We keep getting asked for a compressed-air pressure regulator to go behind our filters: workshops and machine builders with a supply that swings between 8 and 14 bar and tools that want something steady. I want one for G1/4 pipe, in and out in line, for standard ISO 1179 fittings with studs up to 12 mm. The user sets 0.5 to 12 bar by hand, with no more than 1.5 N m at the top end, and reads it from the front to half a bar. Turn it down and the pressure downstream has to fall by itself. The setting mustn't wander more than 0.5 bar with the supply. Flow: 1,500 L/min, from 10 bar in and 6 bar set, for 1 bar of drop. Safety people want to lock the setting with a 6 mm padlock.

It joins our 40 mm wide row. The clamp there has two 4 mm tie rods, 29.2 mm apart about the pipe line and 1 mm outside the joint face, and grips wedge ears 34.6 mm across. It must also mount alone in a panel 2 to 5 mm thick with a 30.5 mm hole. Cabinet doors leave 40 mm in front of the pipe line, and shelves leave 135 mm of height. Keep it under 300 g, since it often hangs on its pipes. Proof pressure is 21 bar. Air is 0 to 50 °C with traces of compressor oil.

We'll sell about 100,000 a year, and I need it built for 12 euros. We're a fittings maker: our moulds can't unscrew, so any thread has to be cut, and assembly is by hand at benches with small presses.

## Design

**What the air asks for**

The supply moves by 6 bar, the setting may move by 0.5 bar, and the lowest setting is 0.5 bar. So small forces must be felt while large ones are carried. I need a sensing area, a spring to set it against, and a valve that doesn't care about the supply.

A piston is the simple sensor. One of 25 mm needs an O-ring with about three times the circumference of a 6 mm ring, which I estimate drags 5 N greased and 13 N dry. That makes 15 to 40 N. At 0.5 bar such a piston has only 25 N to work with, so it would stick when dry. I take a rolling diaphragm of nitrile rubber, which stands the oil, with polyester cloth on its vented side to carry the pressure across the fold.

Its effective diameter is the mean of the 22 mm plate and the 28.6 mm room: 25.3 mm, or 503 mm². At 12 bar that is 603 N, and 619 N with the return spring. A 32 mm diaphragm would feel more, but its spring needs 980 N, and the knob then takes about 1.6 N m. That breaks the limit.

**A valve that ignores the supply**

The seat is 8 mm. With a plain poppet, 6 bar of swing on 50 mm² is 30 N, which shifts the setting by 0.6 bar. So the poppet's tail has the seat's diameter, runs in an O-ring and sees outlet pressure through a drilling in the valve pin. What remains is the seat's lip, about 0.3 mm wide: some 7 mm², or 4.5 N and 0.1 bar.

That O-ring drags, so the return spring must overcome it. Mine gives 16 N with the valve shut (9 mm of squeeze at 1.8 N/mm). It is stiff for so small a valve, but 5 to 10 N could leave the valve hanging open when the ring runs dry.

At 1.5 mm of lift the opening round the seat is π × 8 × 1.5 = 38 mm², the same as the ring left round the 3.92 mm pin. More lift gains little. The diaphragm's hub stops on the body there.

The pin's ball tip also closes a cone in the acetal relief seat. Too much outlet pressure lifts the diaphragm off the pin, and air escapes through the spring room and two 2 mm vents.

**Spring, height and droop**

The main spring is 64 N/mm and the nut travels 10.5 mm, so it reaches 678 N. Less the return spring, that is 13.2 bar. At the other end the nut backs off 0.6 mm further than drawn, past the spring's free length, so every unit comes down to zero.

The price of a stiff spring is droop: 1.5 mm of lift loses 96 N, or 1.9 bar. Half the rate with the same wire and diameter would take twice the coils, 15 mm more of solid length and 10.5 mm more travel. The regulator would be about 147 mm tall with its knob up, against 135 allowed. I keep the short spring and let the flow help. A brass tube, 2.4 mm outside and 2 mm inside, leads outlet air under the diaphragm from the lee of the outlet's sill. There a fast stream sucks, and the valve opens further.

**Setting, and keeping it set**

The spindle has an M8 × 1 thread, left-hand so that clockwise means more pressure, and the brass nut slides in a hexagonal guide. With a friction of 0.17, the thread takes 0.55 N m at 619 N. Its collar dry on the bonnet's plastic roof, at 0.3, would add 1.35 N m. A bought PTFE-faced washer, at 0.1, adds 0.45. The total is about 1.0 N m.

The knob is pulled up 4 mm to turn and pushed down to lock. Twelve pointed keys then drop between 24 teeth on the bonnet. For the padlock a blue slide in the knob moves out 9.5 mm. Its slotted floor goes under the spindle's head, so the knob can't rise, and a window of about 7 × 7 mm comes clear. A harder pull takes the knob off, which panel mounting needs: the knob is 37 mm across and the hole 30.5 mm. The M30 × 1.5 neck goes through, and a 32 mm shoulder bears behind the panel.

**Reading it inside 40 mm**

A bought 40 mm gauge stands about 25 mm off its thread. In front of a body 42 mm deep that makes 46 mm from the pipe line. I build the gauge flat instead, 15 mm deep, so the front comes to 36 mm. A C-shaped Bourdon tube pulls a link on a 3 mm crank, and a 54:8 gear pair drives the pointer. The 260 degrees of sweep need 38.5 degrees of sector, which is 2 mm of pull. The gauge is calibrated as a unit before it plugs into the body.

**Materials and making**

A body milled from a block of 260 g would spend the 12 euros on chips, so it is die cast, in aluminium A380, with cored rooms and pockets. Seats, bores and threads are then machined. Zinc casts well too, but weighs 2.4 times as much; this body, about 100 g in aluminium, would then break the 300 g. The same casting carries the clamp's ears and the tie-rod grooves, 4.6 mm across for the 4 mm rods.

Bonnet and panel nut are moulded in glass-filled polyamide, knob, slide and bottom plug in acetal, gauge case and cap in ABS. Since our moulds can't unscrew, every plastic thread is turned. The spindle is cold headed. Poppet, pin, nut and socket are turned brass. Plate, slip ring, sector and bridge are blanked from strip. O-rings, screws, washers and the hairspring are bought.

**On the bench**

The aspirator tube is pressed in from above; poppet, return spring and plug go in from below. The diaphragm, staked to its plate, is laid in with its bead in the groove, and a greased slip ring on top lets the bonnet turn without dragging the rubber. The main spring follows, then the bonnet with spindle and nut inside, the panel nut, and the knob, which snaps on. I proof the body with the gauge port plugged, because 21 bar is past the gauge's 16 bar scale. The gauge then latches in, takes two screws, and the cap hides them.

**Against the brief**

- Ports: met. G1/4 in line, threaded 12 mm deep.
- Range: met by calculation, 0 to 13.2 bar for the 0.5 to 12 asked, if the main spring is no more than 8 % weak, which its drawing must demand. Relief is built in; its rate is to be tested.
- Torque: about 1.0 N m at 12 bar, of 1.5 allowed, met only while the thread stays greased.
- Supply effect: about 0.1 bar from the lip and as much again from a greased O-ring. To be tested.
- Flow: missed with short studs, to be tested with long ones. I estimate 1,700 L/min at about 1 bar of drop with studs 11 mm long, but only 1,400 with 7 mm ones, where 1,500 is asked. Before release the outlet's sill and the tube's mouth must be reshaped, by trial, until 7 mm studs pass 1,500 too and 12 mm ones don't push the outlet above its setting. The model still has both in their old shape.
- Reading: ticks every 0.2 bar are 0.7 mm apart, so half a bar is easy to see. Bare ticks would have to be counted from zero, so the dial has figures 1.9 mm high at every 2 bar. Accuracy is to be tested.
- Padlock: met for 6 mm, by the 7 mm window.
- Row: the body is 40 mm wide, its ears 34.6 mm across, and its rod grooves 29.2 mm apart and 1 mm outside the joint face, met. A slide locked out sideways reaches 28 mm from the axis, though, and can meet the knob of a regulator next door. There the knob must be pulled up 10 mm, off the spindle's hexagon, turned 60 degrees away from its neighbour and pushed back. That leaves the setting alone and, at 127.5 mm, fits under the shelf.
- Panel: met, but for the reading. A 5 mm panel leaves 1.5 mm between its nut and the knob. The shoulder bears on only 0.75 mm all round. The gauge then sits behind the panel and can only be read from that side, so the panel needs a bought gauge of its own, teed into the outlet pipe, at extra cost. Whether the buyer takes that is still to be asked.
- Front and height: met, 36 mm of 40, and 117.5 mm or 121.5 with the knob up, of 135.
- Mass: estimated at 236 g, to be weighed.
- Proof at 21 bar: to be tested. Pressure out to the diaphragm's bead puts 1,730 N on the bonnet's thread, about 5 MPa in shear. The diaphragm plate is the closest to its limit: its bending over the bonnet's ribs must be worked out first, and its 1.4 mm thickened if it yields. The gauge skips this test, so its tube's stress at 21 bar is to be calculated too.
- Temperature and oil: to be tested.
- Cost: not costed, so the 12 euros aren't shown. Parts and bench time must be priced before release. The cast body, moulded bonnet and headed spindle serve it.

Two more doubts: the main spring may tire if it is often run through its whole range, so its fatigue life from 0 to 678 N needs a calculation, and the gauge's latch hooks by only about 0.6 mm, so the two screws do the real holding. Air at 14 bar pushes the 5 mm socket out with 27 N; if the screws' lugs can't carry that alone, the latch must hook deeper.

design.py (build123d, millimetres) builds the pieces and their assembly, and ends with product, the parts list, where each made piece names the folder of its shop programs. Its other words: bodies: what moves as one, the first standing still; joins: how the copies of a body hold; joints: a tree, each at 0 in the pose drawn; after: joints that move first; holds_by: the pair that keeps a setting, or hand, or load; flexible: thin and springy; stops: copies that meet at the end of a range; loops: pins that close a linkage; couples: gears, screws, belts and cables; followers: pushed along until they touch; springs: their two ends; order: each copy with the way it comes from, and how far; show: about six seconds of the product at work; set: formed after fitting; comes_out: pulls right out; flexes: a piece that bends as the hinge; slings: cloth or cord fast to two bodies; limbs: a latch, tab or flap that bends as part of its piece; yearly: how many are made in a year; spec: the ratings, loads, sizes and flows of such a product. Part 1 of 2:

FILE: design.py
"""Relieving compressed-air regulator, G1/4, 0.5 to 12 bar, with a lockable knob and a built-in gauge."""
from math import acos, cos, degrees, pi, radians, sin, tan

from build123d import *


# Body. Air enters at -x. Regulator pieces are drawn on the valve's axis, at their working height.
WIDTH, DEPTH, BODY_H = 40, 42, 57.5
WALL_X, FOOT_H, PAD_TOP, PAD_W, PAD_TOP_W = 15.6, 10, 51.5, 30, 24
PORT_Z, PORT_D, PORT_PITCH = 31, 13.157, 1.337  # G1/4, ISO 228-1
PORT_DRILL, PORT_THREAD, PORT_DEPTH, PORT_MOUTH = 11.8, 12, 13, 14.2  # for the 12 mm studs of ISO 1179
EAR_H, EAR_REACH, ROD_OFFSET, WINDOW_OFFSET, WINDOW_H = 21, 17.3, 14.6, 14, 5.5
DIE_DRAFT, DRAFT, STOCK = 2, 0.6, 0.4
RECESS_D, RECESS_Z = 38, 56
BONNET_THREAD, PLUG_THREAD, FINE_PITCH = 36, 18, 1
LEDGE_Z, CHAMBER_D, CHAMBER_Z = 46, 28.6, 42.5  # diaphragm's ledge and the room under it
BEAD_R, BEAD_GROOVE_W, BEAD_GROOVE_H = 16.2, 2.4, 1
SEAT_D, SEAT_FACE_D, SEAT_Z, THROAT_Z, GUIDE_D, LIFT = 8, 10.5, 29, 37, 4, 1.5
PLUG_RECESS_D, PLUG_RECESS_Z, PLUG_HOLE_Z, SEAL_D, SEAL_Z = 22, 3, 11.6, 15, 17.5
AIR_HOLE, GAUGE_FEED_D, GAUGE_FEED_Y, GAUGE_FEED_DEPTH = 2, 2.5, -11.5, 3.2
SILL_Z, SENSE_AT, SENSE_DEPTH, SENSE_MOUTH = PORT_Z + 1, (6.4, 3.4), 11.4, 3.2
ASPIRATOR_D, ASPIRATOR_WALL, ASPIRATOR_L = 2.4, 0.2, 10.7
SENSE_D = 2.352  # a 3/32 inch reamer, undersize, for the press fit
SEAL_MOUTH, SOCKET_MOUTH, GUIDE_MOUTH = 16, 5.7, 8.7  # lead-ins for the O-rings

# Valve and diaphragm
POPPET_D, POPPET_Z, HEAD_Z, FACE_Z, FACE_T, BOSS_D = 10.4, 9.6, 25.7, 27.7, 1.5, 5.5
TAIL_D, TAIL_GROOVE_D, TAIL_GROOVE_Z, TAIL_GROOVE_W, GROOVE_W = SEAT_D - 0.08, 6.25, 11, 1.3, 2
PIN_D, SPIGOT_D, SPIGOT_L, BALANCE_D, BALANCE_Z = GUIDE_D - 0.08, 3, 4.5, 1.2, 33
PLUG_FLANGE_D, PLUG_Z, PLUG_TOP, PLUG_FLOOR, PLUG_GROOVE_D, PLUG_GROOVE_Z = 21.6, 0.2, 16.7, 7.9, 12.6, 13
RELIEF_D, RELIEF_HOLE, RELIEF_MOUTH, HUB_D, STAKE_D, STAKE_HEAD_D, STAKE_HEAD_H = 14, 1.5, 3.5, 11, 5, 7.5, 1.2
RELIEF_Z, PLATE_Z, PLATE_T, PLATE_D, PLATE_H, RELIEF_LIFT = CHAMBER_Z + LIFT, LEDGE_Z + 1, 1.4, 22, 3.5, 1
RELIEF_FLANGE_Z, RELIEF_NOSE_D, PLATE_CORNER = RELIEF_Z + 0.7, 8.8, 2
DIAPHRAGM_D, DIAPHRAGM_T, PLY_T, FOLD_R, BEAD_W, SLIP_D = 34.2, 1.25, 0.25, 1.55, 1.4, 34.6
# 16 N on the seat, three times the drag of the greased balance seal at 14 bar
RETURN_SPRING = dict(wire=0.9, outer=10.2, active_coils=4, free_length=18, fitted_length=HEAD_Z - PLUG_TOP)

# Bonnet and panel nut
NECK_D, NECK_PITCH = 30, 1.5  # M30 x 1.5, for a 30.5 panel hole
BONNET_Z, FLANGE_D, SHOULDER_D, SHOULDER_Z, NECK_TOP, FLUTES = 47.6, 37.6, 32, 59.5, 71.5, 8
LAND_D, LAND_TOP = 30.3, SHOULDER_Z + 0.8  # centres the panel, so that it bears all round on the shoulder
RING_D, RING_Z, RING_H, KNURLS = 35, 61, 5, 110
TOWER_R, ROOF_Z, ROOF_TOP, CROWN_TOP, VENT_Z = 13.1, 89.2, 92.2, 96.2, 73
LOCK_TEETH, TEETH_R, KEY_R, KEY_T, POINT_ANGLE = 24, 8.2, 10.5, 1, 25
DETENT_ROOT, DETENT_CREST, LIP_Y, LIP_Z, LIP_W, RELEASE_SLOPE = 12.05, 12.85, 12.15, 87, 4, 25

# Setting screw, M8 x 1 left hand
SCREW_D, TRAVEL, BACK_OFF, JOURNAL_D, COLLAR_D, DRIVE_AF, DRIVE_TOP = 8, 10.5, 0.6, 11.8, 17, 10, 101.5
WASHER_D, WASHER_HOLE, WASHER_T = 18, 12, 1
NUT_AF, NUT_D, NUT_FLANGE, NUT_H, NUT_HUB_D = 19.05, 21, 3, 8, 11
COLLAR_TOP = ROOF_Z - WASHER_T
COLLAR_Z = COLLAR_TOP - 2
NUT_TOP = COLLAR_Z - BACK_OFF
SPINDLE_Z = NUT_TOP - NUT_H - TRAVEL
STOP_THREAD, STOP_TAP, STOP_DRILL, STOP_DEPTH = 4, 8.5, 3.3, 10.5
STUD_D, STUD_HEAD_D, STUD_HEAD_Z, SPINDLE_TOP = 4, 6.5, 105.1, 107.1
# 64 N/mm: 6 to 680 N, or 0 to 13.1 bar. The nut backs off further, so that every unit comes down to zero
MAIN_SPRING = dict(wire=3.2, outer=18.4, active_coils=4.75, free_length=34.3,
                   fitted_length=NUT_TOP - NUT_FLANGE - PLATE_Z - PLATE_T)

# Knob and lock slide
KNOB_R, KNOB_Z, KNOB_SEAM, KNOB_RIM, HEIGHT, KNOB_WALL, GRIPS = 18.6, 71, 100, 114.5, 117.5, 2.2, 5
KNOB_ANGLE, SLIDE_W, SLIDE_Z, RAIL_Z, RAIL, ARROW_R = -15, 12, 101.8, 104.3, 1.3, 13.3
PULL, SLIDE_OUT, SILL_Y, FINGER_W, FINGER_Y, FINGER_T = 4, 9.5, 15.5, 6, 13.1, 1.45
LEAF_W, LEAF_T, LEAF_ROOT, BUMP_Y, NOTCH, PRELOAD = 6.2, 1.1, -16.2, -7, 0.5, 0.3  # the slide's detent

# Gauge. Its pieces are drawn about the pointer's axis, with z out from the body's front.
CASE_W, CASE_BOTTOM, CASE_TOP, CASE_D, CASE_R = 2 * WALL_X, FOOT_H - PORT_Z, PAD_TOP - PORT_Z, 11.5, 42
LENS_W, LENS_D, LENS_R = 28.6, 15, 38
DIAL_W, DIAL_CORNER, DIAL_Z, DIAL_T, DIAL_HOLE = 26.2, 0.8, 9, 0.61, 3
DIAL_HOLLOW, DIAL_HOLLOW_R = 0.5, 140  # in its top and bottom edge, under the lens's wall
SWEEP, BAR_R, PSI_R, TICK_W, BOLD_W, RULE_W, TICK_DEPTH = 260, 12.2, 6.5, 0.25, 0.4, 0.15, 0.3
FIGURE, FIGURE_R, PSI_FIGURE, PSI_FIGURE_R, PSI_NAME_Y = 0.85, 8.4, 0.6, 3.75, -2.6  # a figure is two grid steps high
POINTER_Z, POINTER_TOP, POINTER_L, POINTER_TAIL = 10.3, 12, 11.4, 4.8
WINDOW_W, CASE_WALL, SKIRT_Z, BARB_W, BARB_Z, LEG_X, LEG_W, LEG_T = LENS_W + 0.3, 1.4, 5, 8, 6.5, 5, 4, 1.1
LUGS, LUG_T, LATCH_W, LATCH_Y, LATCH_T, LATCH_Z = [(-11.5, 22.7), (11.5, 22.7)], 2.5, 6, -18.3, 1.2, -4
SCREWS, PEGS, PEG_D, SOCKET_AT = [(-8.2, 10.4), (8.2, 10.4), (5, -3.5)], [(-4.4, 7.9), (6.5, 2)], 1.4, (0, 9.5)
GAUGE_THREAD, GAUGE_DRILL, GAUGE_TAP, GAUGE_DEPTH = 2, 1.6, 4.2, 5
SOCKET_BORE, SOCKET_DEPTH, SOCKET_D, SOCKET_FLAT, SOCKET_HOLE = 5, 5, 6.3, 2.6, 1.5
SOCKET_END, SOCKET_GROOVE_D, SOCKET_GROOVE_Z, SOCKET_GROOVE_W = -4.6, 3.5, -3.4, 1.5
SLEEVE_D, SLEEVE_TOP, SLEEVE_GAP, SLEEVE_NOTCH_ANGLE = 8.4, SKIRT_Z - 0.2, 3.6, 245
TUBE_W, TUBE_T, TUBE_WALL, TUBE_R, TUBE_ARC, TUBE_Z = 2.7, 0.8, 0.1, 10.3, 220, 3.3
TUBE_START, TUBE_LEAD, TUBE_HEADING, TUBE_CORNER, SOLDER_GAP = 1.5, 1.7, -15, 0.37, 0.05
TIP_L, TIP_W, TIP_H, TIP_FLOOR, TIP_EYE = 5.2, 2.4, 3.4, 1.7, -1.5
MODULE, PINION_TEETH, SECTOR_TEETH, SHIFT, BACKLASH, PINION_D = 0.3, 8, 54, 0.5, 0.03, 3.2
SECTOR_Z, SECTOR_T, SECTOR_ARC, ARBOR_ANGLE, ARBOR_D, ARBOR_COLLAR = 3.8, 0.8, 60, 168, 2, 2.8
CRANK, CRANK_ANGLE, LOOP_L, LOOP_W = 3, 202, 2.4, 0.9
PIVOT_D, PIVOT_HOLE, PIVOT_Z, PIVOT_END, STAFF_D, TEETH_Z = 1.1, 1.2, 2, 0.4, 1.6, 3.4
SHAFT_D, SHAFT_HOLE, KNURL_D, END_PLAY = 1.95, 1.98, 1.5, 0.15  # both journals run in reamed holes of the bridge
BRIDGE_Z, BRIDGE_T, LINK_D, LINK_HOLE, LINK_BEND, LINK_Z, LINK_LEG = 6.2, 0.8, 0.6, 0.65, 0.9, 5.7, 2
BRIDGE_HOLLOW_Y, BRIDGE_HOLLOW_R = 12.5, 80  # in its top edge, where the lens's skirt springs in
HAIR_Z, HAIR_PEG, HAIR_T, HAIR_W, HAIR_TURNS, HAIR_PITCH = 2.4, 4.3, 0.03, 0.4, 5, 0.44

GAUGE = Location((0, -DEPTH / 2, PORT_Z), (90, 0, 0))
SOCKET = Pos(*SOCKET_AT) * Rot(0, 0, TUBE_HEADING)
TUBE_CENTRE = SOCKET * Pos(TUBE_START + TUBE_LEAD, -TUBE_R)
TIP = TUBE_CENTRE * Rot(0, 0, -TUBE_ARC) * Pos(TUBE_LEAD + TIP_FLOOR, TUBE_R) * Rot(0, 0, 180)
RATIO, SECTOR_R = SECTOR_TEETH / PINION_TEETH, MODULE * (SECTOR_TEETH / 2 + 1 - SHIFT)
MESH = Rot(0, 0, ARBOR_ANGLE - 180)
SECTOR_AT = MESH * Pos(-MODULE * (PINION_TEETH + SECTOR_TEETH) / 2, 0)
SECTOR = SECTOR_AT * Rot(0, 0, -SWEEP / RATIO / 2)
TIP_PIN, CRANK_PIN = TIP * Pos(TIP_EYE, 0), SECTOR * Rot(0, 0, CRANK_ANGLE) * Pos(CRANK, 0)
LINK_SPAN = CRANK_PIN.position - TIP_PIN.position
UP = (Align.CENTER, Align.CENTER, Align.MIN)


def polar(r, angle):
    return r * cos(radians(angle)), r * sin(radians(angle))


def lean(length, angle=DRAFT):
    """What a drafted face gains over that length."""
    return length * tan(radians(angle))


def outline(*points):
    return Face(Wire.make_polygon(points))


def symmetric(*points):
    """A face from the right half of its outline."""
    return outline(*points, *[(-x, y) for x, y in reversed(points)])


def turned(*points):
    """A solid of revolution about z, from the corners (radius, z) of its section."""
    return Solid.revolve(Plane.XZ * outline(*points), 360, Axis.Z)


def rod(d, z0, z1):
    return Solid.make_cylinder(d / 2, z1 - z0, Plane.XY.offset(z0))


def drilled(d, depth):
    """A hole down from z = 0 that ends in the drill's point."""
    return turned((0, 0), (d / 2, 0), (d / 2, -depth), (0, -depth - 0.3 * d))


def lead_in(mouth):
    """A 60 degree cone, down from z = 0."""
    return turned((0, 0), (mouth / 2, 0), (0, -mouth / 2 / tan(radians(30))))


def gear(teeth, shift, top):
    """Involute teeth, 20 degrees, with a tooth on +x."""
    pitch = MODULE * teeth / 2
    base, root = pitch * cos(radians(20)), pitch + MODULE * (shift - 1.25)
    involute = lambda r: tan(acos(min(base / r, 1))) - acos(min(base / r, 1))
    thick = MODULE * (pi / 2 + 2 * shift * tan(radians(20))) - BACKLASH
    half = lambda r: degrees(thick / 2 / pitch + involute(pitch) - involute(r))
    radii = [root + (top - root) * k / 4 for k in range(5)]
    edges = []
    for k in range(teeth):
        at, step = 360 * k / teeth, 360 / teeth
        up, down = [polar(r, at - half(r)) for r in radii], [polar(r, at + half(r)) for r in reversed(radii)]
        edges += [Edge.make_spline([Vector(p) for p in up]), Edge.make_line(up[-1], down[0]),
                  Edge.make_spline([Vector(p) for p in down]), Edge.make_line(down[-1], polar(root, at + step - half(root)))]
    return Face(Wire(edges))


# ---------------------------------------------------------------- body

def valve_core():
    """The plug's hole, the inlet room with a flat behind each port, the seat's narrow lip and the throat as cast"""
    recess, hole, flat = PLUG_RECESS_Z - STOCK, PLUG_HOLE_Z - STOCK, POPPET_D / 2 + 0.35
    core = turned((0, 0), (10.6, 0), (10.5, recess), (8.15, recess), (7.85, hole), (7.25, hole), (6.75, SEAT_Z + 1),
                  (5, SEAT_Z + 1), (4, SEAT_Z - STOCK), (3.7, SEAT_Z - STOCK), (3.4, THROAT_Z - STOCK), (0, THROAT_Z - STOCK))
    flats = symmetric((12, 0), (12, SEAL_Z), (7.3, SEAL_Z + 0.5), (flat + 0.15, 22), (flat - 0.15, THROAT_Z))
    return core & Solid.extrude(Plane.XZ.offset(-12) * flats, (0, -24, 0))


def latch_slot():
    """Up from the hollow foot into the front pocket, for the gauge's latch"""
    with BuildPart() as slot:
        with BuildSketch(Plane.XY.offset(FOOT_H + 2.6)):
            with Locations((0, -DEPTH / 2 - LATCH_Z)):
                Rectangle(LATCH_W + 2, 2.8, align=(Align.CENTER, Align.MIN))
        extrude(amount=-5.5, taper=-DIE_DRAFT)
    return slot.part


def port_core(side):
    """A port as cast: the inlet (-1) opens under the seat, the outlet (+1) above it"""
    floor = Plane((side * (WIDTH / 2 - PORT_DEPTH + STOCK), 0, PORT_Z), x_dir=(0, 1, 0), z_dir=(side, 0, 0))
    with BuildPart() as core:
        with BuildSketch(floor):
            Circle(5.3)
        extrude(amount=PORT_DEPTH - STOCK, taper=-1.5)
        with BuildSketch(floor):
            Circle(5.3)
            split(bisect_by=Plane.ZX.offset(side * (SILL_Z - PORT_Z)))
        extrude(amount=-8 if side > 0 else -4, taper=1.5)
        add(rod(6 if side > 0 else 10.8, 0, BODY_H), mode=Mode.SUBTRACT)
    return core.part


def body_pocket(front):
    """Coring from the front or the rear, round the valve's column, the ports and the gauge's boss"""
    face = Plane(GAUGE)
    with BuildPart() as pocket:
        with BuildSketch(face):
            RectangleRounded(2 * WALL_X - 3.6, 37.4, 1)
        extrude(amount=-DEPTH / 2 + 1.5, taper=DIE_DRAFT)
        add(turned((0, 0), (10.6, 0), (10.6, 16), (9.4, 20), (9.4, 38), (16.6, 40), (20.2, 44), (20.2, BODY_H), (0, BODY_H)),
            mode=Mode.SUBTRACT)
        with Locations(Location((0, 0, PORT_Z), (0, 90, 0))):
            Cylinder(8.4, WIDTH, mode=Mode.SUBTRACT)
        if front:
            with Locations(GAUGE * Pos(*SOCKET_AT)):
                Cone(4.3 + lean(16, DIE_DRAFT), 4.3, 16, align=(Align.CENTER, Align.CENTER, Align.MAX), mode=Mode.SUBTRACT)
    return pocket.part if front else pocket.part.rotate(Axis.Z, 180)


def body_casting():
    x, y, ear_top = WIDTH / 2, DEPTH / 2, PORT_Z + EAR_H / 2
    with BuildPart() as body:
        # One corner: wall, foot and port pad
        extrude(outline((0, 0), (WALL_X + lean(y, 1), 0), (WALL_X, y), (0, y)), BODY_H)
        extrude(Plane.XZ * outline((0, 0), (x, 0), (x, FOOT_H), (0, FOOT_H + lean(x, DIE_DRAFT))), -y)
        fillet(body.edges().filter_by(Axis.Z).group_by(Axis.Y)[-1].sort_by(Axis.X)[-1], 0.6)
        pad = symmetric((PAD_W / 2, 5), (PAD_W / 2, ear_top), (PAD_TOP_W / 2, ear_top), (PAD_TOP_W / 2, PAD_TOP))
        extrude(Plane.YZ.offset(x - 5) * pad, 5, taper=DIE_DRAFT)
        # Dovetail ear for the module clamp
        loft([Plane.ZX.offset(at) * Pos(PORT_Z, x - t / 2) * Face.make_rect(h, t)
              for at, t, h in ((PAD_W / 2 - 0.4, 3.2, EAR_H - 0.4), (EAR_REACH, 0.9, EAR_H - 4.6))])
        # Stepped nut keeper above the ear, gusset on the foot
        for y0, y1, reach, top in ((11, 15, 18.3, 47.7), (14, 15, 17.9, 50), (11, 14.4, 16.8, PAD_TOP - 0.4)):
            with Locations((0, y0, ear_top - 1)):
                Box(reach, y1 - y0, top - ear_top + 1, align=Align.MIN)
        extrude(Plane.ZX.offset(18) * outline((FOOT_H - 1, 15), (FOOT_H - 1, 19), (FOOT_H + 4, 15.4), (FOOT_H + 4, 15)), 1)
        # Grooves for the tie rods, windows, ejector marks
        with Locations(*[(x + 1, 0, PORT_Z + s * ROD_OFFSET) for s in (-1, 1)]):
            Cylinder(2.3, DEPTH, rotation=(90, 0, 0), mode=Mode.SUBTRACT)
        with Locations(*[(WALL_X, 17.1, PORT_Z + s * WINDOW_OFFSET) for s in (-1, 1)]):
            Box(4.6, 3.8, WINDOW_H, mode=Mode.SUBTRACT)
        with Locations((x, 17.6, 6.3), (WALL_X, 17.6, 54)):
            Cylinder(2.4, 0.4, rotation=(0, 90, 0), mode=Mode.SUBTRACT)
        split(bisect_by=Plane.ZX)
        mirror(about=Plane.XZ)
        mirror(about=Plane.YZ)
        # Sunk fields for the port numbers
        with Locations((-x, -10.8, FOOT_H / 2), (x, -10.8, FOOT_H / 2)):
            Box(0.8, 4.6, 5.4, mode=Mode.SUBTRACT)
        # Collar round the bonnet
        add(turned((0, 48), (20.6, 48), (20.6, 50), (19.9, BODY_H), (0, BODY_H)))
        Box(WIDTH, DEPTH, BODY_H, align=UP, mode=Mode.INTERSECT)
        # Cored rooms
        with BuildSketch():
            RectangleRounded(WIDTH - 4.4, DEPTH - 4.4, 2)
        hollow = extrude(amount=FOOT_H - 2, taper=3, mode=Mode.PRIVATE)
        hollow -= turned((0, 0), (13.1, 0), (13.6, FOOT_H), (0, FOOT_H))
        add(hollow.fillet(1, hollow.edges().group_by(Axis.Z)[-1]), mode=Mode.SUBTRACT)
        add(turned((0, BODY_H), (18.55, BODY_H), (18.5, RECESS_Z + STOCK), (17.2, RECESS_Z + STOCK), (16.85, LEDGE_Z + STOCK),
                   (CHAMBER_D / 2, LEDGE_Z + STOCK), (CHAMBER_D / 2 - 0.3, CHAMBER_Z), (0, CHAMBER_Z)), mode=Mode.SUBTRACT)
        for room in (valve_core(), port_core(-1), port_core(1), body_pocket(True), body_pocket(False), latch_slot()):
            add(room, mode=Mode.SUBTRACT)
    return body.part


def make_body():
    with BuildPart() as body:
        add(body_casting())
        # From above: flange recess, bonnet thread, diaphragm ledge and bead groove, the aspirator's seat and gauge feed
        add([rod(RECESS_D, RECESS_Z, BODY_H), rod(BONNET_THREAD, LEDGE_Z + 1.5 * FINE_PITCH, BODY_H),
             rod(BONNET_THREAD - FINE_PITCH, LEDGE_Z, BODY_H),
             make_ring(2 * BEAD_R + BEAD_GROOVE_W, 2 * BEAD_R - BEAD_GROOVE_W, LEDGE_Z - BEAD_GROOVE_H, BEAD_GROOVE_H)], mode=Mode.SUBTRACT)
        with Locations((*SENSE_AT, CHAMBER_Z)):
            add([rod(SENSE_D, -SENSE_DEPTH, 0), lead_in(SENSE_MOUTH)], mode=Mode.SUBTRACT)
        add(Pos(0, GAUGE_FEED_Y, CHAMBER_Z) * drilled(GAUGE_FEED_D, GAUGE_FEED_DEPTH), mode=Mode.SUBTRACT)
        # From below: plug thread, seal bore, seat and pin guide
        add([rod(PLUG_RECESS_D, 0, PLUG_RECESS_Z), rod(PLUG_THREAD, 0, PLUG_HOLE_Z - 1.5 * FINE_PITCH),
             rod(PLUG_THREAD - FINE_PITCH, 0, PLUG_HOLE_Z), rod(SEAL_D, 0, SEAL_Z), rod(SEAT_FACE_D, 0, SEAT_Z),
             rod(SEAT_D, 0, THROAT_Z), rod(GUIDE_D, 0, LEDGE_Z), Location((0, 0, PLUG_HOLE_Z), (180, 0, 0)) * lead_in(SEAL_MOUTH)], mode=Mode.SUBTRACT)
        with Locations(*[Location((s * WIDTH / 2, 0, PORT_Z), (0, s * 90, 0)) for s in (-1, 1)]):
            add(turned((0, 0), (PORT_MOUTH / 2, 0), (PORT_D / 2, (PORT_D - PORT_MOUTH) / 2), (PORT_D / 2, -PORT_THREAD),
                       (PORT_DRILL / 2, -PORT_THREAD), (PORT_DRILL / 2, -PORT_DEPTH), (0, -PORT_DEPTH)), mode=Mode.SUBTRACT)
        # Gauge socket and screws
        with Locations(GAUGE * Pos(*SOCKET_AT)):
            add([rod(SOCKET_BORE, -SOCKET_DEPTH, 0), lead_in(SOCKET_MOUTH), drilled(AIR_HOLE, DEPTH / 2 + GAUGE_FEED_Y)], mode=Mode.SUBTRACT)
        with Locations(*[GAUGE * Pos(*at) for at in LUGS]):
            add([rod(GAUGE_THREAD, -GAUGE_TAP, 0), drilled(GAUGE_DRILL, GAUGE_DEPTH)], mode=Mode.SUBTRACT)
    return body.part


# ---------------------------------------------------------------- valve

PLUG_STEP_Z = PLUG_HOLE_Z - 2 * FINE_PITCH
PLUG_PROFILE = [(SEAL_D / 2 - 0.45, PLUG_TOP), (SEAL_D / 2 - 0.05, PLUG_TOP - 0.8), (SEAL_D / 2 - 0.05, PLUG_STEP_Z),
                (PLUG_THREAD / 2 - 0.7, PLUG_STEP_Z), (PLUG_THREAD / 2, PLUG_STEP_Z - 0.7), (PLUG_THREAD / 2, PLUG_RECESS_Z)]

PLUG_RELIEF_D, RELIEF_W = PLUG_THREAD - 1.4, 1.5 * FINE_PITCH


def groove(d, z, width):
    """What a grooving tool takes away, down to diameter d."""
    return turned((d / 2, z), (25, z), (25, z + width), (d / 2, z + width))

def plug_moulding():
    with BuildPart() as plug:
        add(turned((0, PLUG_Z), (PLUG_FLANGE_D / 2, PLUG_Z), (PLUG_FLANGE_D / 2, PLUG_RECESS_Z), (9.3, PLUG_RECESS_Z),
                   (9.2, PLUG_STEP_Z), (7.75, PLUG_STEP_Z), (7.65, PLUG_TOP), (GUIDE_MOUTH / 2, PLUG_TOP), (3.85, PLUG_TOP - 0.9),
                   (3.75, PLUG_FLOOR), (0, PLUG_FLOOR)))
        with BuildSketch(Plane.XY.offset(PLUG_Z)):
            RegularPolygon(10.3 / 2, 6, major_radius=False)  # for a 10 mm hexagon key
        extrude(amount=5.5, taper=DRAFT, mode=Mode.SUBTRACT)
    return plug.part


def make_bottom_plug():
    with BuildPart() as plug:
        add(plug_moulding())
        add(turned(*PLUG_PROFILE, (12, PLUG_RECESS_Z), (12, PLUG_TOP)), mode=Mode.SUBTRACT)
        add([groove(PLUG_GROOVE_D, PLUG_GROOVE_Z, GROOVE_W), groove(PLUG_RELIEF_D, PLUG_RECESS_Z, RELIEF_W),
             rod(SEAT_D, PLUG_FLOOR, PLUG_TOP)], mode=Mode.SUBTRACT)
    return plug.part


TAIL_PROFILE = [(TAIL_D / 2 - 0.3, POPPET_Z), (TAIL_D / 2, POPPET_Z + 0.6), (TAIL_D / 2, HEAD_Z), (POPPET_D / 2, HEAD_Z), (POPPET_D / 2, FACE_Z)]
PIN_Z = FACE_Z + FACE_T
PIN_BALL_Z = RELIEF_Z + RELIEF_MOUTH / 2 - PIN_D / 2 / sin(radians(45))


def make_poppet():
    """The tail has the seat's diameter and sees outlet pressure through the bore, so the poppet is balanced."""
    with BuildPart() as poppet:
        add(turned((SPIGOT_D / 2, POPPET_Z), *TAIL_PROFILE, (BOSS_D / 2, FACE_Z), (BOSS_D / 2, PIN_Z), (SPIGOT_D / 2, PIN_Z)))
        add(groove(TAIL_GROOVE_D, TAIL_GROOVE_Z, TAIL_GROOVE_W), mode=Mode.SUBTRACT)
    return poppet.part


def make_ring(outer, inner, z, height):
    with BuildPart() as ring:
        with BuildSketch(Plane.XY.offset(z)):
            Circle(outer / 2)
            Circle(inner / 2, mode=Mode.SUBTRACT)
        extrude(amount=height)
    return ring.part


def make_aspirator_tube():
    """It leads outlet pressure under the diaphragm from the lee of the outlet's sill, where the stream sucks and so makes up for the spring's droop."""
    return make_ring(ASPIRATOR_D, ASPIRATOR_D - 2 * ASPIRATOR_WALL, 0, ASPIRATOR_L)


def make_poppet_face():
    return make_ring(POPPET_D, BOSS_D, FACE_Z, FACE_T)


SPIGOT_PROFILE = [(SPIGOT_D / 2 - 0.15, PIN_Z - SPIGOT_L), (SPIGOT_D / 2 + 0.01, PIN_Z - SPIGOT_L + 0.5), (SPIGOT_D / 2 + 0.01, PIN_Z), (PIN_D / 2, PIN_Z)]
BALANCE_DEPTH = BALANCE_Z - PIN_Z + SPIGOT_L + 0.5


def make_valve_pin():
    with BuildPart() as pin:
        add(turned((0, PIN_Z - SPIGOT_L), *SPIGOT_PROFILE, (PIN_D / 2, PIN_BALL_Z), (0, PIN_BALL_Z)))
        with Locations((0, 0, PIN_BALL_Z)):
            Sphere(PIN_D / 2, arc_size1=0, align=UP)
        add(Location((0, 0, PIN_Z - SPIGOT_L), (180, 0, 0)) * drilled(BALANCE_D, BALANCE_DEPTH), mode=Mode.SUBTRACT)
        with Locations((0, 0, BALANCE_Z)):
            Cylinder(BALANCE_D / 2, 2 * PIN_D, rotation=(90, 0, 0), mode=Mode.SUBTRACT)
    return pin.part


def make_spring(sizes):
    return make_ring(sizes["outer"], sizes["outer"] - 2 * sizes["wire"], 0, sizes["fitted_length"])


def make_return_spring():
    return make_spring(RETURN_SPRING)


def make_main_spring():
    return make_spring(MAIN_SPRING)


FOLD_AT = (PLATE_D + CHAMBER_D) / 4, PLATE_Z - PLY_T


def diaphragm_section(under):
    """Web and fold, up to that far under their upper face."""
    with BuildSketch() as section:
        with Locations((HUB_D / 2, PLATE_Z - DIAPHRAGM_T)):
            Rectangle((DIAPHRAGM_D - HUB_D) / 2, DIAPHRAGM_T - under, align=Align.MIN)
        with Locations(FOLD_AT):
            Circle(FOLD_R - under)
        split(bisect_by=Plane.ZX.offset(PLATE_Z - DIAPHRAGM_T))
    return section.sketch


def make_diaphragm():
    """Drawn free: its web is squeezed by 0.25 at hub and rim, its bead by 0.4 in the body's groove."""
    with BuildPart() as diaphragm:
        with BuildSketch(Plane.XZ):
            add(diaphragm_section(PLY_T))
            with Locations((FOLD_AT[0], FOLD_AT[1] - 1)):
                SlotCenterToCenter(2, 2 * (FOLD_R - PLY_T - 0.8), rotation=90, mode=Mode.SUBTRACT)
            with Locations((BEAD_R - 0.2, LEDGE_Z - BEAD_GROOVE_H + 0.6)):
                SlotOverall(2, BEAD_W, rotation=90)
        revolve(axis=Axis.Z)
    return diaphragm.part


def make_diaphragm_ply():
    """Woven polyester on the vented side, as the diaphragm's mould leaves it. It carries the pressure across the fold: 2 N/mm at 14 bar."""
    with BuildPart() as ply:
        with BuildSketch(Plane.XZ):
            add(diaphragm_section(0))
            add(diaphragm_section(PLY_T), mode=Mode.SUBTRACT)
            split(bisect_by=Plane.ZX.offset(PLATE_Z - PLY_T))
        revolve(axis=Axis.Z)
    return ply.part


def make_slip_ring():
    """The bonnet's foot turns on it, and leaves the diaphragm still."""
    return make_ring(SLIP_D, CHAMBER_D, PLATE_Z, BONNET_Z - PLATE_Z)


def make_diaphragm_plate():
    """Thick enough to stay flat against the bonnet's ribs in the proof test at 21 bar."""
    with BuildPart() as plate:
        add(rod(PLATE_D, PLATE_Z, PLATE_Z + PLATE_H))
        fillet(plate.edges().sort_by(Axis.Z)[0], PLATE_CORNER)
        offset(amount=-PLATE_T, openings=plate.faces().sort_by(Axis.Z)[-1])
        add(rod(STAKE_D, PLATE_Z, PLATE_Z + PLATE_T), mode=Mode.SUBTRACT)
    return plate.part


def make_relief_seat(head_d=STAKE_HEAD_D):
    """The pin's tip beds into its cone. Its hub carries the plate right under the spring, and its nose keeps the flange off
    the aspirator tube. With head_d = STAKE_D it is the blank, before hot staking."""
    z, nose = PLATE_Z + PLATE_T, RELIEF_NOSE_D / 2
    top = z + STAKE_HEAD_H * (STAKE_HEAD_D**2 - RELIEF_HOLE**2) / (head_d**2 - RELIEF_HOLE**2)
    with BuildPart() as seat:
        add(turned((STAKE_D / 2, z), (STAKE_D / 2, PLATE_Z), (HUB_D / 2, PLATE_Z), (HUB_D / 2, LEDGE_Z), (RELIEF_D / 2, LEDGE_Z),
                   (RELIEF_D / 2, RELIEF_FLANGE_Z), (nose + 0.2, RELIEF_FLANGE_Z), (nose, RELIEF_Z), (RELIEF_MOUTH / 2, RELIEF_Z),
                   (RELIEF_HOLE / 2, RELIEF_Z + (RELIEF_MOUTH - RELIEF_HOLE) / 2), (RELIEF_HOLE / 2, z)))
        add(make_ring(head_d, RELIEF_HOLE, z, top - z))
    return seat.part


# ---------------------------------------------------------------- bonnet and setting screw

BONNET_FOOT = [(BONNET_THREAD / 2 - 0.7, BONNET_Z), (BONNET_THREAD / 2, BONNET_Z + 0.7), (BONNET_THREAD / 2, RECESS_Z)]
BONNET_NECK = [(NECK_D / 2 - 1, NECK_TOP), (NECK_D / 2, NECK_TOP - 1), (NECK_D / 2, LAND_TOP)]
BONNET_RELIEF_D, NECK_RELIEF_D, NECK_RELIEF_W = BONNET_THREAD - 1.4, NECK_D - 2, 1.6


def on_ramp(r, z):
    """A point of the face that slopes up and out from the lips' edge at height z."""
    return r, z + lean(r - LIP_Y, RELEASE_SLOPE)


def vent(side):
    """Through the tower's wall, under the knob's skirt; one at each side, as the nut stands before them at the highest settings"""
    return Location((side * (TOWER_R + 1), 0, VENT_Z), (0, -90 * side, 0)) * Solid.make_cone(AIR_HOLE / 2 + lean(3.5, 1), AIR_HOLE / 2, 3.5)


def radial(section, r0, r1):
    """A prism along x, from its section (y, z)."""
    return Solid.extrude(Plane.YZ.offset(r0) * section, (r1 - r0, 0, 0))


def bonnet_moulding():
    tower_top = TOWER_R - lean(CROWN_TOP - NECK_TOP)
    guide_af, guide_d, rib_z = NUT_AF + 0.3, NUT_D + 0.3, PLATE_Z + PLATE_H + RELIEF_LIFT
    with BuildPart() as bonnet:
        add(turned((CHAMBER_D / 2, BONNET_Z), (18.15, BONNET_Z), (18.25, RECESS_Z), (FLANGE_D / 2, RECESS_Z), (FLANGE_D / 2, BODY_H),
                   (SHOULDER_D / 2 + 0.4, BODY_H + 0.1), (SHOULDER_D / 2 + 0.05, BODY_H + 0.5), (SHOULDER_D / 2, SHOULDER_Z), (LAND_D / 2, SHOULDER_Z),
                   (NECK_D / 2, NECK_TOP), (TOWER_R, NECK_TOP), (tower_top, CROWN_TOP - 1.4), (tower_top - 0.7, CROWN_TOP), (0, CROWN_TOP),
                   (0, NECK_TOP - 3), (11.6, NECK_TOP - 3), (11.75, 57.2), (CHAMBER_D / 2 - 0.1, 54.8)))
        # Flutes across the neck thread, for the driver that tightens the bonnet on its flange with 12 N m
        flute = outline((13.6, -2), (16, -3.2), (16, 3.2), (13.6, 2))
        with PolarLocations(0, FLUTES, 180 / FLUTES):
            add(Solid.extrude(Pos(0, 0, SHOULDER_Z) * flute, (-lean(14, 1.5), 0, 14)), mode=Mode.SUBTRACT)
        # Ribs that centre the spring and stop the diaphragm plate
        with BuildSketch(Plane.XY.offset(NECK_TOP - 2)):
            with PolarLocations(9, 6, 30):
                Rectangle(6, 3.4, align=(Align.MIN, Align.CENTER))
        ribs = extrude(amount=rib_z - NECK_TOP + 2, taper=DRAFT, mode=Mode.PRIVATE)
        add(ribs & turned((0, rib_z), (14.6, rib_z), (14.6, 56), (12.2, 59), (12.2, NECK_TOP), (0, NECK_TOP)))
        # Hexagonal guide for the nut, journal hole and vents
        grow = lean(ROOF_Z - BONNET_Z, 0.5)
        with BuildSketch(Plane.XY.offset(BONNET_Z)):
            RegularPolygon(guide_af / 2 + grow, 6, major_radius=False)
        guide = extrude(amount=ROOF_Z - BONNET_Z, taper=0.5, mode=Mode.PRIVATE)
        add(guide & turned((0, BONNET_Z), (guide_d / 2 + grow, BONNET_Z), (guide_d / 2, ROOF_Z), (0, ROOF_Z)), mode=Mode.SUBTRACT)
        add([rod(JOURNAL_D + 0.3, ROOF_Z, CROWN_TOP), vent(1), vent(-1)], mode=Mode.SUBTRACT)
        # Lock teeth: the slots' mouths flare until they meet in ridges
        well = lambda r: turned((0, ROOF_TOP), (r, ROOF_TOP), (r + 0.1, CROWN_TOP), (0, CROWN_TOP))
        half, flare = KEY_T / 2 + 0.15, 1.7
        slot = symmetric((half, ROOF_TOP), (half, CROWN_TOP - flare), (half + lean(flare + 1, POINT_ANGLE), CROWN_TOP + 1))
        add(well(TEETH_R), mode=Mode.SUBTRACT)
        with PolarLocations(0, LOCK_TEETH, KNOB_ANGLE + 180 / LOCK_TEETH):
            add(radial(slot, TEETH_R - 1, TOWER_R) & well(KEY_R + 0.3), mode=Mode.SUBTRACT)
        # Two grooves for the knob's lips. 15 N pull them over the ring between; 45 N or more over the upper flank, and the knob is off
        add(turned(on_ramp(TOWER_R, LIP_Z + PULL), on_ramp(DETENT_ROOT, LIP_Z + PULL), (DETENT_ROOT, LIP_Z + PULL - 0.65), (DETENT_CREST, LIP_Z + 2.45),
                   (DETENT_CREST, LIP_Z + 0.8), (DETENT_ROOT, LIP_Z), (DETENT_ROOT, LIP_Z - 0.8), (TOWER_R, LIP_Z - 2.3)), mode=Mode.SUBTRACT)
    return bonnet.part


def make_bonnet():
    with BuildPart() as bonnet:
        add(bonnet_moulding())
        add([turned(*BONNET_FOOT, (20, RECESS_Z), (20, BONNET_Z)), groove(BONNET_RELIEF_D, RECESS_Z - RELIEF_W, RELIEF_W),
             turned(*BONNET_NECK, (20, LAND_TOP), (20, NECK_TOP)), groove(NECK_RELIEF_D, LAND_TOP, NECK_RELIEF_W)], mode=Mode.SUBTRACT)
    return bonnet.part


def ring_moulding():
    knurl = lambda r: outline(*[polar(r - 0.35 * (k % 2), 180 * k / KNURLS) for k in range(2 * KNURLS)])
    with BuildPart() as ring:
        loft([Pos(0, 0, RING_Z) * knurl(RING_D / 2), Pos(0, 0, RING_Z + RING_H) * knurl(RING_D / 2 - lean(RING_H, 1))], ruled=True)
        add(turned((0, RING_Z), (14.1, RING_Z), (14, RING_Z + RING_H), (0, RING_Z + RING_H)), mode=Mode.SUBTRACT)
    return ring.part


def make_panel_nut():
    with BuildPart() as nut:
        add(ring_moulding())
        add(rod(NECK_D, RING_Z, RING_Z + RING_H), mode=Mode.SUBTRACT)
    return nut.part


SCREW_PROFILE = [(SCREW_D / 2 - 0.7, SPINDLE_Z), (SCREW_D / 2, SPINDLE_Z + 0.7), (SCREW_D / 2, COLLAR_Z)]
STUD_PROFILE = [(STUD_HEAD_D / 2 - 0.5, SPINDLE_TOP), (STUD_HEAD_D / 2, SPINDLE_TOP - 0.5), (STUD_HEAD_D / 2, DRIVE_TOP)]
SCREW_RELIEF_D = SCREW_D - 1.4


def make_spindle():
    """The stud on its top guides, stops and locks the slide"""
    with BuildPart() as spindle:
        add(turned((0, SPINDLE_Z), *SCREW_PROFILE, (COLLAR_D / 2, COLLAR_Z), (COLLAR_D / 2, COLLAR_TOP),
                   (JOURNAL_D / 2, COLLAR_TOP), (JOURNAL_D / 2, ROOF_TOP - 0.2), (0, ROOF_TOP - 0.2)))
        with BuildSketch(Plane.XY.offset(COLLAR_TOP)):
            RegularPolygon(DRIVE_AF / 2, 6, major_radius=False)
        extrude(amount=DRIVE_TOP - COLLAR_TOP)
        add(turned((0, SPINDLE_TOP), *STUD_PROFILE, (0, DRIVE_TOP)))
        add([groove(STUD_D, DRIVE_TOP, STUD_HEAD_Z - DRIVE_TOP), groove(SCREW_RELIEF_D, COLLAR_Z - GROOVE_W, GROOVE_W)], mode=Mode.SUBTRACT)
        with Locations(Location((0, 0, SPINDLE_Z), (180, 0, 0))):
            add([rod(STOP_THREAD, -STOP_TAP, 0), drilled(STOP_DRILL, STOP_DEPTH)], mode=Mode.SUBTRACT)
    return spindle.part


NUT_PROFILE = [(NUT_HUB_D / 2 - 0.4, NUT_TOP - NUT_H), (NUT_HUB_D / 2, NUT_TOP - NUT_H + 0.4), (NUT_HUB_D / 2, NUT_TOP - NUT_FLANGE),
               (NUT_D / 2, NUT_TOP - NUT_FLANGE), (NUT_D / 2, NUT_TOP)]


def make_adjusting_nut():
    with BuildPart() as nut:
        add(turned((SCREW_D / 2, NUT_TOP - NUT_H), *NUT_PROFILE, (SCREW_D / 2, NUT_TOP)))
        with BuildSketch(Plane.XY.offset(NUT_TOP)):
            RegularPolygon(NUT_AF / 2, 6, major_radius=False)
        extrude(amount=-NUT_H, mode=Mode.INTERSECT)
    return nut.part


# ---------------------------------------------------------------- knob

def knob_top(inset=0.0, rise=0.0):
    """The domed top of knob and slide, from the seam up; inset gives the room inside it."""
    rim = KNOB_R - 0.4 - inset
    with BuildPart() as top:
        with BuildSketch(Plane.XZ) as section:
            with BuildLine():
                TangentArc((0, HEIGHT - inset + rise), (rim, KNOB_RIM - 0.75 * inset + rise), tangent=(1, 0))
                Polyline((rim, KNOB_RIM - 0.75 * inset + rise), (KNOB_R - inset, KNOB_SEAM), (0, KNOB_SEAM), (0, HEIGHT - inset + rise))
            make_face()
            fillet(section.vertices().sort_by(Axis.Y)[-2], 0.6)
        revolve(axis=Axis.Z)
    return top.part


def channel(gap=0.0):
    """The slide's way across the knob, with its vee rails and a level floor. It widens toward the front, for draft."""
    def section(y):
        g = gap - lean(y)
        side = SLIDE_W / 2 + g
        return Plane.XZ.offset(-y) * symmetric((side, SLIDE_Z - gap), (side, RAIL_Z - RAIL), (side - RAIL, RAIL_Z), (side, RAIL_Z + RAIL), (side, HEIGHT + 2))
    return Solid.make_loft([section(y).outer_wire() for y in (-20, 20)], ruled=True)


def knob_channel():
    """It leaves a sill at the rear, which stops the slide"""
    return channel(0.1) - Pos(-10, SILL_Y, KNOB_SEAM) * Solid.make_box(20, 5, RAIL_Z - RAIL - KNOB_SEAM)


def finger_zone(width, *points):
    """That section (y, z) at the front and the rear."""
    wedge = symmetric((width / 2, LIP_Z - 2), (width / 2 + lean(20), LIP_Z + 18))
    rear = radial(outline(*points), -5, 5) & Solid.extrude(Plane.XZ * wedge, (0, 20, 0))
    return [rear, rear.rotate(Axis.Z, 180)]


def finger_windows():
    """Through the knob's floor, down to the ramps on the fingers' lips"""
    return finger_zone(LIP_W, on_ramp(11.3, LIP_Z), on_ramp(FINGER_Y, LIP_Z), (FINGER_Y + 0.15, SLIDE_Z + 1), (11.1, SLIDE_Z + 1))


def bump(y, depth, width):
    """A 90 degree vee across the slide's way, that deep under the channel's floor"""
    z = SLIDE_Z - 0.1 - depth
    return radial(outline((y, z), (y + 1, z + 1), (y - 1, z + 1)), -width / 2, width / 2)


def make_knob():
    low, floor = KNOB_R - 0.15, SLIDE_Z - 2
    with BuildPart() as knob:
        add([knob_top(), turned((0, KNOB_Z), (low - 0.9, KNOB_Z), (low - 0.3, KNOB_Z + 0.5), (low, KNOB_SEAM), (0, KNOB_SEAM))])
        # Grip grooves
        grip = [Pos(0, low - 0.8 - g, z) * symmetric((1.6 + g / 2, 0), (3.2 + g / 2, 2)).outer_wire() for z, g in ((KNOB_SEAM, 0), (KNOB_Z - 1, lean(30)))]
        with PolarLocations(0, GRIPS, 180):
            add(Solid.make_loft(grip, ruled=True), mode=Mode.SUBTRACT)
        # Raised arrows
        with BuildSketch(Plane.XY.offset(KNOB_RIM - 1)):
            Circle(ARROW_R + 0.5)
            Circle(ARROW_R - 0.5, mode=Mode.SUBTRACT)
            Polygon((0, 0), polar(20, -34), polar(20, 38), align=None, mode=Mode.INTERSECT)
            with Locations(Location(polar(ARROW_R, -38), -26)):
                add(outline((0, 0), (3, 3.6), (2.1, 4.2), (0, 1.7), (-2.1, 4.2), (-3, 3.6)))
            mirror(about=Plane.YZ)
        add(extrude(amount=5, mode=Mode.PRIVATE) & knob_top(rise=0.4))
        # Hollow skirt, and a hollow lobe at each side of the channel
        inner = KNOB_R - KNOB_WALL - 0.3
        add(turned((0, KNOB_Z), (inner + lean(floor - KNOB_Z, 0.7), KNOB_Z), (inner, floor), (0, floor)), mode=Mode.SUBTRACT)
        lobe = (knob_top(KNOB_WALL + 0.3) + rod(2 * inner, floor, KNOB_SEAM)) & Solid.extrude(
            Plane.XZ.offset(20) * outline((8, floor), (20, floor), (20, HEIGHT), (8.3, HEIGHT)), (0, 40, 0))
        add([lobe, lobe.rotate(Axis.Z, 180)], mode=Mode.SUBTRACT)
        # Ribs that guide it on the bonnet
        with BuildSketch(Plane.XY.offset(KNOB_RIM - 0.5)):
            with Locations(*[Location(polar(12.9, angle), angle) for angle in (-33, 33, 147, 213)]):
                Rectangle(4.4, 1.7, align=(Align.MIN, Align.CENTER))
        extrude(amount=-38, taper=0.5)
        # Hub with the drive hexagon and twelve pointed lock keys
        add(turned((0, ROOF_TOP), (TEETH_R - 0.4, ROOF_TOP), (TEETH_R - 0.3, floor), (0, floor)))
        tip, pitch = ROOF_TOP + 0.4, 360 / LOCK_TEETH
        heel, root = tip + KEY_T / 2 / tan(radians(POINT_ANGLE)), KEY_T / 2 + lean(floor - tip)
        key = radial(outline((0, tip), (KEY_T / 2, heel), (root, floor), (-root, floor), (-KEY_T / 2, heel)), TEETH_R - 1, TOWER_R)
        with Locations(*[Rot(0, 0, side + pitch * (k - 2.5)) for side in (-90, 90) for k in range(6)]):
            add(key & turned((0, tip), (KEY_R, tip), (KEY_R + 0.1, floor), (0, floor)))
        with BuildSketch(Plane.XY.offset(ROOF_TOP)):
            RegularPolygon(DRIVE_AF / 2 + 0.16, 6, major_radius=False)
        extrude(amount=SLIDE_Z - ROOF_TOP, taper=0.5, mode=Mode.SUBTRACT)
        # Snap fingers and their lips
        end, back = LIP_Z - 1.7, FINGER_Y + FINGER_T
        add(finger_zone(FINGER_W, (FINGER_Y, end), (back, end), (back + 0.25, floor), (FINGER_Y - 0.15, floor)))
        add(finger_zone(LIP_W, (LIP_Y, LIP_Z), (LIP_Y, LIP_Z - 0.5), (FINGER_Y, end), on_ramp(FINGER_Y, LIP_Z)))
        add(finger_windows(), mode=Mode.SUBTRACT)
        # Channel, with a notch for each end of the slide's way, and a shallow relief under its mouth
        add([knob_channel(), *[bump(y, NOTCH, LEAF_W + 0.5) for y in (BUMP_Y, BUMP_Y - SLIDE_OUT)]], mode=Mode.SUBTRACT)
        relief = turned((low - 0.3, KNOB_SEAM), (20, KNOB_SEAM), (20, SLIDE_Z), (low - 0.35, SLIDE_Z))
        add(relief & Pos(-SLIDE_W / 2 - 0.5, -20, KNOB_SEAM) * Solid.make_box(SLIDE_W + 1, 10, 5), mode=Mode.SUBTRACT)
    return knob.part

def keyhole():
    """In the slide's floor: it passes the spindle's head only while the slide is in"""
    with BuildPart() as hole:
        with BuildSketch(Plane.XY.offset(KNOB_SEAM)):
            Circle(STUD_HEAD_D / 2 + 0.4)
            with Locations((0, SLIDE_OUT / 2 - 0.2)):
                SlotCenterToCenter(SLIDE_OUT, STUD_D + 0.4, rotation=90)
        extrude(amount=RAIL_Z - KNOB_SEAM)
    return hole.part


def make_lock_slide():
    """Pushed out, its floor goes under the spindle's head and its front window takes a shackle of up to 6.35 mm."""
    roof, shelf, leaf_top, leaf_end = KNOB_RIM - 1.1, RAIL_Z + 1.6, SLIDE_Z + LEAF_T, BUMP_Y + 1
    with BuildPart() as slide:
        add(knob_top() & channel(-0.1))
        with Locations((0, SILL_Y, KNOB_SEAM)):
            Box(20, 5, RAIL_Z - RAIL + 0.2 - KNOB_SEAM, align=(Align.CENTER, Align.MIN, Align.MIN), mode=Mode.SUBTRACT)
        # Padlock window, and the rooms for the spindle's head and the leaf
        padlock = outline((-15.3, shelf), (-8.2, shelf), (-8.2, roof + 1), (-15.3, roof - 0.4))
        room = outline((-3.9, RAIL_Z), (14.6, RAIL_Z), (14.6, roof - 0.3), (7, roof + 1.2), (0, roof + 1.6), (-6.2, roof + 1.3), (-6.2, shelf + 0.8))
        under = outline((LEAF_ROOT, KNOB_SEAM), (leaf_end + 1, KNOB_SEAM), (leaf_end + 1, RAIL_Z - 0.1), (LEAF_ROOT, RAIL_Z - 0.1))
        for window in (padlock, room, under):
            wide = window.outer_wire().offset_2d(lean(7), kind=Kind.INTERSECTION)
            half = Solid.make_loft([Plane.YZ * window.outer_wire(), Plane.YZ.offset(7) * wide], ruled=True)
            add([half, half.mirror(Plane.YZ)], mode=Mode.SUBTRACT)
        add(keyhole(), mode=Mode.SUBTRACT)
        # Detent leaf, drawn free: its bump presses into the knob's notches, and lets go at 8 N
        add([radial(outline((LEAF_ROOT - 0.5, SLIDE_Z), (leaf_end, SLIDE_Z), (leaf_end, leaf_top), (LEAF_ROOT - 0.5, leaf_top)), -LEAF_W / 2, LEAF_W / 2),
             bump(BUMP_Y, NOTCH + PRELOAD, LEAF_W)])
    return slide.part


# ---------------------------------------------------------------- gauge

def bowed(width, y0, y1, z, apex, radius):
    """A drafted block from z up to a front that is bowed across x."""
    with BuildPart() as block:
        with BuildSketch(Plane.XY.offset(z)):
            with Locations((0, (y0 + y1) / 2)):
                Rectangle(width, y1 - y0)
        extrude(amount=apex - z + 1, taper=DRAFT)
        with Locations((0, 0, apex - radius)):
            Cylinder(radius, 80, rotation=(90, 0, 0), mode=Mode.INTERSECT)
    return block.part


def case_hollows():
    """Cored from the back, above and below the window, with gaps for the lens's barbs and the cap's legs"""
    edge, width = WINDOW_W / 2 + CASE_WALL, CASE_W - 2 * CASE_WALL
    with BuildPart() as hollows:
        add([bowed(width, y0, y1, 0, CASE_D - 1.8, CASE_R) for y0, y1 in ((edge, CASE_TOP - CASE_WALL), (CASE_BOTTOM + CASE_WALL, -edge))])
        with BuildSketch():
            with Locations((0, edge - 0.6), (0, 0.6 - edge)):
                Rectangle(BARB_W + 1, 2.4)
        extrude(amount=BARB_Z + 0.2, taper=DRAFT)
        with BuildSketch():
            with Locations((1 - LEG_X, CASE_TOP - 1), (LEG_X - 1, CASE_TOP - 1)):
                Rectangle(2.1, 3)
        extrude(amount=LEG_W + 0.1, taper=DRAFT)
    return hollows.part


def latch_window():
    """In the case's underside: a screwdriver lifts the latch through it"""
    return bowed(LATCH_W + 2, CASE_BOTTOM - 1, LATCH_Y, 0, CASE_D - 1.8, CASE_R)


def make_gauge_case():
    """The gauge is built and calibrated in it. Two screws under the cap and a latch hold it to the body."""
    with BuildPart() as case:
        add(bowed(CASE_W, CASE_BOTTOM, CASE_TOP, 0, CASE_D, CASE_R))
        with BuildSketch(Plane.XY.offset(CASE_D)):
            RectangleRounded(WINDOW_W + 2 * lean(CASE_D - SKIRT_Z), WINDOW_W + 2 * lean(CASE_D - SKIRT_Z), 0.5)
        extrude(amount=CASE_WALL - CASE_D, taper=DRAFT, mode=Mode.SUBTRACT)
        add([case_hollows(), latch_window()], mode=Mode.SUBTRACT)
        # Lugs and latch
        with BuildSketch():
            with Locations(*LUGS):
                with Locations((0, -0.6)):
                    RectangleRounded(5, 5.6, 1)
                Circle(GAUGE_THREAD / 2 + 0.2, mode=Mode.SUBTRACT)
        extrude(amount=LUG_T)
        front, nose, top = CASE_D - 1.5, LATCH_Z - 2.3, LATCH_Y + LATCH_T
        arm = outline((LATCH_Y, front), (LATCH_Y, LATCH_Z), (LATCH_Y - 0.9, LATCH_Z), (LATCH_Y - 0.9, LATCH_Z - 0.4), (LATCH_Y + 0.2, nose),
                      (top - lean(front - nose), nose), (top, front))
        wedge = symmetric((LATCH_W / 2 - lean(front - nose), nose), (LATCH_W / 2, front))
        add(radial(arm, -LATCH_W, LATCH_W) & Solid.extrude(Plane.XZ * wedge, (0, CASE_BOTTOM, 0)))
        add(Pos(TIP.position + (0, -1)) * rod(8.2, CASE_WALL - 0.5, CASE_WALL), mode=Mode.SUBTRACT)  # room under the end piece
        # Sleeve round the socket's head, open for the tube, notched for the sector's swing, with a key for the socket's flat
        sleeve = turned((SOCKET_D / 2 + 0.05, 0), (SLEEVE_D / 2, 0), (SLEEVE_D / 2 - lean(SLEEVE_TOP), SLEEVE_TOP), (SOCKET_D / 2 + 0.05, SLEEVE_TOP))
        gap = radial(symmetric((SLEEVE_GAP / 2, 0), (SLEEVE_GAP / 2 + lean(BRIDGE_Z), BRIDGE_Z)), 0, SLEEVE_D)
        add(SOCKET * (sleeve - gap - Location((0, 0, SECTOR_Z - 0.4), SLEEVE_NOTCH_ANGLE) * gap))
        with Locations(SOCKET * Pos(SOCKET_FLAT + 0.05, 0)):
            Box(1, 4, TUBE_Z - TUBE_W / 2 - 0.1, align=(Align.MIN, Align.CENTER, Align.MIN))
        # Posts for bridge and dial, pivot bosses, and pegs for bridge and hairspring
        dial_posts = [(s * 11.9, y) for s in (-1, 1) for y in (-11.9, 8)]
        for places, r, top in ((SCREWS, 2.3, BRIDGE_Z), (PEGS, 1.1, BRIDGE_Z), (dial_posts, 1, DIAL_Z), ([(0, 0), SECTOR_AT], 1.7, PIVOT_Z - END_PLAY)):
            with Locations(*places):
                Cone(r, r - lean(top), top, align=UP)
        with Locations(*PEGS):
            add(rod(PEG_D, BRIDGE_Z, BRIDGE_Z + BRIDGE_T))
        with Locations((0, -HAIR_PEG)):
            add([rod(2, 0, HAIR_Z), rod(0.95, 0, HAIR_Z + 1)])
        with Locations(*SCREWS):
            Cone(0.8, 0.8 + lean(BRIDGE_Z), BRIDGE_Z, align=UP, mode=Mode.SUBTRACT)
        with Locations((0, 0), SECTOR_AT):
            add(rod(PIVOT_HOLE, 0, PIVOT_Z), mode=Mode.SUBTRACT)
        with Locations(SOCKET):
            add([rod(SOCKET_BORE + 0.1, 0, CASE_WALL), Pos(0, 0, CASE_WALL) * lead_in(SOCKET_MOUTH - 0.2)], mode=Mode.SUBTRACT)
    return case.part


def make_cap():
    """It covers the gauge's screws. Two arms reach back from its front, and their legs snap through the case's top;
    the barbs slope both ways, so it pulls off."""
    top, under, leg = BODY_H - PORT_Z, CASE_TOP - CASE_WALL, LEG_X - LEG_T
    outside = bowed(CASE_W, CASE_TOP + 0.05, top, 0, CASE_D, CASE_R)
    with BuildPart() as cap:
        add(outside)
        add(bowed(CASE_W - 2 * CASE_WALL, CASE_TOP - 1, top - CASE_WALL, 0, CASE_D - 1.8, CASE_R), mode=Mode.SUBTRACT)
        # Arms and legs
        with BuildSketch():
            with Locations((leg, CASE_TOP - 1)):
                Rectangle(LEG_T, 4.3, align=Align.MIN)
            mirror(about=Plane.YZ)
        add(extrude(amount=CASE_D, taper=-DRAFT, mode=Mode.PRIVATE) & outside)
        with BuildSketch():
            Polygon((leg, CASE_TOP + 1), (leg, under - 1.8), (LEG_X - 0.1, under - 1.8), (LEG_X + 0.5, under - 0.5), (LEG_X, under), (LEG_X, CASE_TOP + 1), align=None)
            mirror(about=Plane.YZ)
        extrude(amount=LEG_W, taper=DRAFT)
    return cap.part
